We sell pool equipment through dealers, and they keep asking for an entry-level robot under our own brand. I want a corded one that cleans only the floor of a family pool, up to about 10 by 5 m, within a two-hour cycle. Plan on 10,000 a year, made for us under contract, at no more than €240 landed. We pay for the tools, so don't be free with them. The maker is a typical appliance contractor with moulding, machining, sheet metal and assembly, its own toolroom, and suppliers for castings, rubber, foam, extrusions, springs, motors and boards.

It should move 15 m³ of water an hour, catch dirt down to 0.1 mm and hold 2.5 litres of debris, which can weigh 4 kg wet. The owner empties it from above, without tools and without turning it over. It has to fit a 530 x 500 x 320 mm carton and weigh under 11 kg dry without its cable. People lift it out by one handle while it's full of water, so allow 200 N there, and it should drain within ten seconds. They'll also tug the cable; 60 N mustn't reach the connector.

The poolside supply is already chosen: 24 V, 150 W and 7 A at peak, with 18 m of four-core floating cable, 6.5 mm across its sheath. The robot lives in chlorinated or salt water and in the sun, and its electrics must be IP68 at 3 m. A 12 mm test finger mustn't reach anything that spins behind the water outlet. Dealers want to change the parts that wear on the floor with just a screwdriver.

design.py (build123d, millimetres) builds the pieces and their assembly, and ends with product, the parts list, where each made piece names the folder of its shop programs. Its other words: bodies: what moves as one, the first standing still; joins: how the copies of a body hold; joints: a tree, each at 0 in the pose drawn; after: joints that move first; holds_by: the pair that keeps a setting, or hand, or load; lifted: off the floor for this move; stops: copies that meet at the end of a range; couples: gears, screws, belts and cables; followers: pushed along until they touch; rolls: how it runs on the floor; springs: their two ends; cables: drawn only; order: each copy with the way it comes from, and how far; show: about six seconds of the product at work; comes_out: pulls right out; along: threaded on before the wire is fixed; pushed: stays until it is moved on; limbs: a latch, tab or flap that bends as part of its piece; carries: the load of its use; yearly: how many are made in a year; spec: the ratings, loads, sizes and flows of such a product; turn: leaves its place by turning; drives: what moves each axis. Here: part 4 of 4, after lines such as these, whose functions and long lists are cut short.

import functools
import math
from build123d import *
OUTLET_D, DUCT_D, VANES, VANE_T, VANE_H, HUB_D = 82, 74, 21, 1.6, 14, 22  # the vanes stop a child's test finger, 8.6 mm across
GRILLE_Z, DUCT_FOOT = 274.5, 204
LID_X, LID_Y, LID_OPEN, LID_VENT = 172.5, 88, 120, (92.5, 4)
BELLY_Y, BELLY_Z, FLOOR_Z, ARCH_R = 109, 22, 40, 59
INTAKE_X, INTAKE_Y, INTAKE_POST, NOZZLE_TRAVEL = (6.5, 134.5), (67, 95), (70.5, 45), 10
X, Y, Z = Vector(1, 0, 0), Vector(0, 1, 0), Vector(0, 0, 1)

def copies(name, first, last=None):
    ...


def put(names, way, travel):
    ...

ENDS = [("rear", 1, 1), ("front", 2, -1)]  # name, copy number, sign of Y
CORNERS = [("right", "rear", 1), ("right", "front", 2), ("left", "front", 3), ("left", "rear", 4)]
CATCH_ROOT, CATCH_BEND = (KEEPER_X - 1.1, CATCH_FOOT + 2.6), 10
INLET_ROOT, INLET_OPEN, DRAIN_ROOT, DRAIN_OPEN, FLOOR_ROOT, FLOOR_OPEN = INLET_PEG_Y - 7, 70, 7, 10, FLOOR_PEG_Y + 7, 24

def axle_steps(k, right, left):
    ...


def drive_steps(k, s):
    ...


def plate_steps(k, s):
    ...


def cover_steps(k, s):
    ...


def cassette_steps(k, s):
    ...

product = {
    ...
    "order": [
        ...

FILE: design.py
        {"group": "bottom", "steps": [
            {"put": ["Bottom cover-1"]}, put(copies("Intake nozzle", 1, 2), -Z, 40), put(copies("Nozzle washer", 1, 2), -Z, 10), put(copies("Nozzle screw", 1, 2), -Z, 20),
            put(copies("Nozzle seal", 1, 2), Z, 20), put(["Rocker-1"], Z, 20), put(["@brush"], -Z, 20), put(["Brush crank-1"], Z, 15), put(["Crank screw-1"], Z, 15), put(["Brush spring-1"], Z, 15)]},
        put(["@bottom"], -Z, 100), put(copies("Bottom screw", 1, 4), -Z, 15), put(copies("Bottom well screw", 1, 2), -Z, 20),
        # The body lies on its back: the axles with their rollers rest in its arches, and the tracks hold them there until the plates go on
        *drive_steps(1, 1), *drive_steps(2, -1), axle_steps(1, 1, 4), axle_steps(2, 2, 3), put(["@axle 1"], Y, 110), put(["@axle 2"], -Y, 110),
        put(["Track-1"], X, 40), put(["Track-2"], -X, 40), *plate_steps(1, 1), *plate_steps(2, -1),
        put(["Chamber cover-1"], Z, 100), *cover_steps(1, 1), *cover_steps(2, -1),
        {"group": "top", "steps": [
            {"put": ["Deck-1"]}, put(["Discharge nozzle-1"], -Z, 30), put(copies("Outlet screw", 1, 3), -Z, 70), put(copies("Lid frame", 1, 2), -Z, 30),
            put(["Deck plate-1", "Hatch-1"], Z, 30), put(copies("Deck screw", 1, 8), -Z, 50), put(copies("Float", 1, 2), -Z, 65)]},
        put(["@top"], Z, 90), put(copies("Frame screw", 1, 4), Z, 45),
        *cassette_steps(1, 1), *cassette_steps(2, -1),
    ],
    "show": [
        {"move": {"front nozzle": NOZZLE_TRAVEL, "rear nozzle": NOZZLE_TRAVEL, "front inlet flap": INLET_OPEN, "rear inlet flap": INLET_OPEN, "pump": 720}, "seconds": 0.6},
        {"move": {"left drive": 360, "right drive": 360, "pump": 5040}, "seconds": 1.8, "steady": True},
        {"move": {"left drive": 0, "right drive": 0, "pump": 9360}, "seconds": 1.8, "steady": True},
        {"move": {"front inlet flap": 0, "rear inlet flap": 0, **{f"{end} {hand} catch": CATCH_BEND for hand, end, k in CORNERS}}, "seconds": 0.2},
        {"move": {"front lid": LID_OPEN, "rear lid": LID_OPEN}, "seconds": 0.9},
        {"move": {"front cassette": 130}, "seconds": 0.9},
    ],
    "carries": [{"on": ["Filter cassette-1", "Filter cassette-2"], "newtons": 40}],  # wet debris
    "spec": {
        "grams": 9500,
        "size": [470, 450, 290],
        "volts": 24, "watts": 150, "ip": 68,
        "loads": [{"on": "Handle-1", "newtons": 200, "way": [0, 0, 1]}],  # lifted out by one handle, full of water
        "flows": [{"of": "water", "bar": 0.05, "in": [s * INTAKE_POST[0], s * sum(INTAKE_Y) / 2, BELLY_Z], "out": [DUCT_D / 3, 5, GRILLE_Z - 3], "open": {f"{end} inlet flap": INLET_OPEN}, "bore": 20} for end, k, s in ENDS],
    },
}
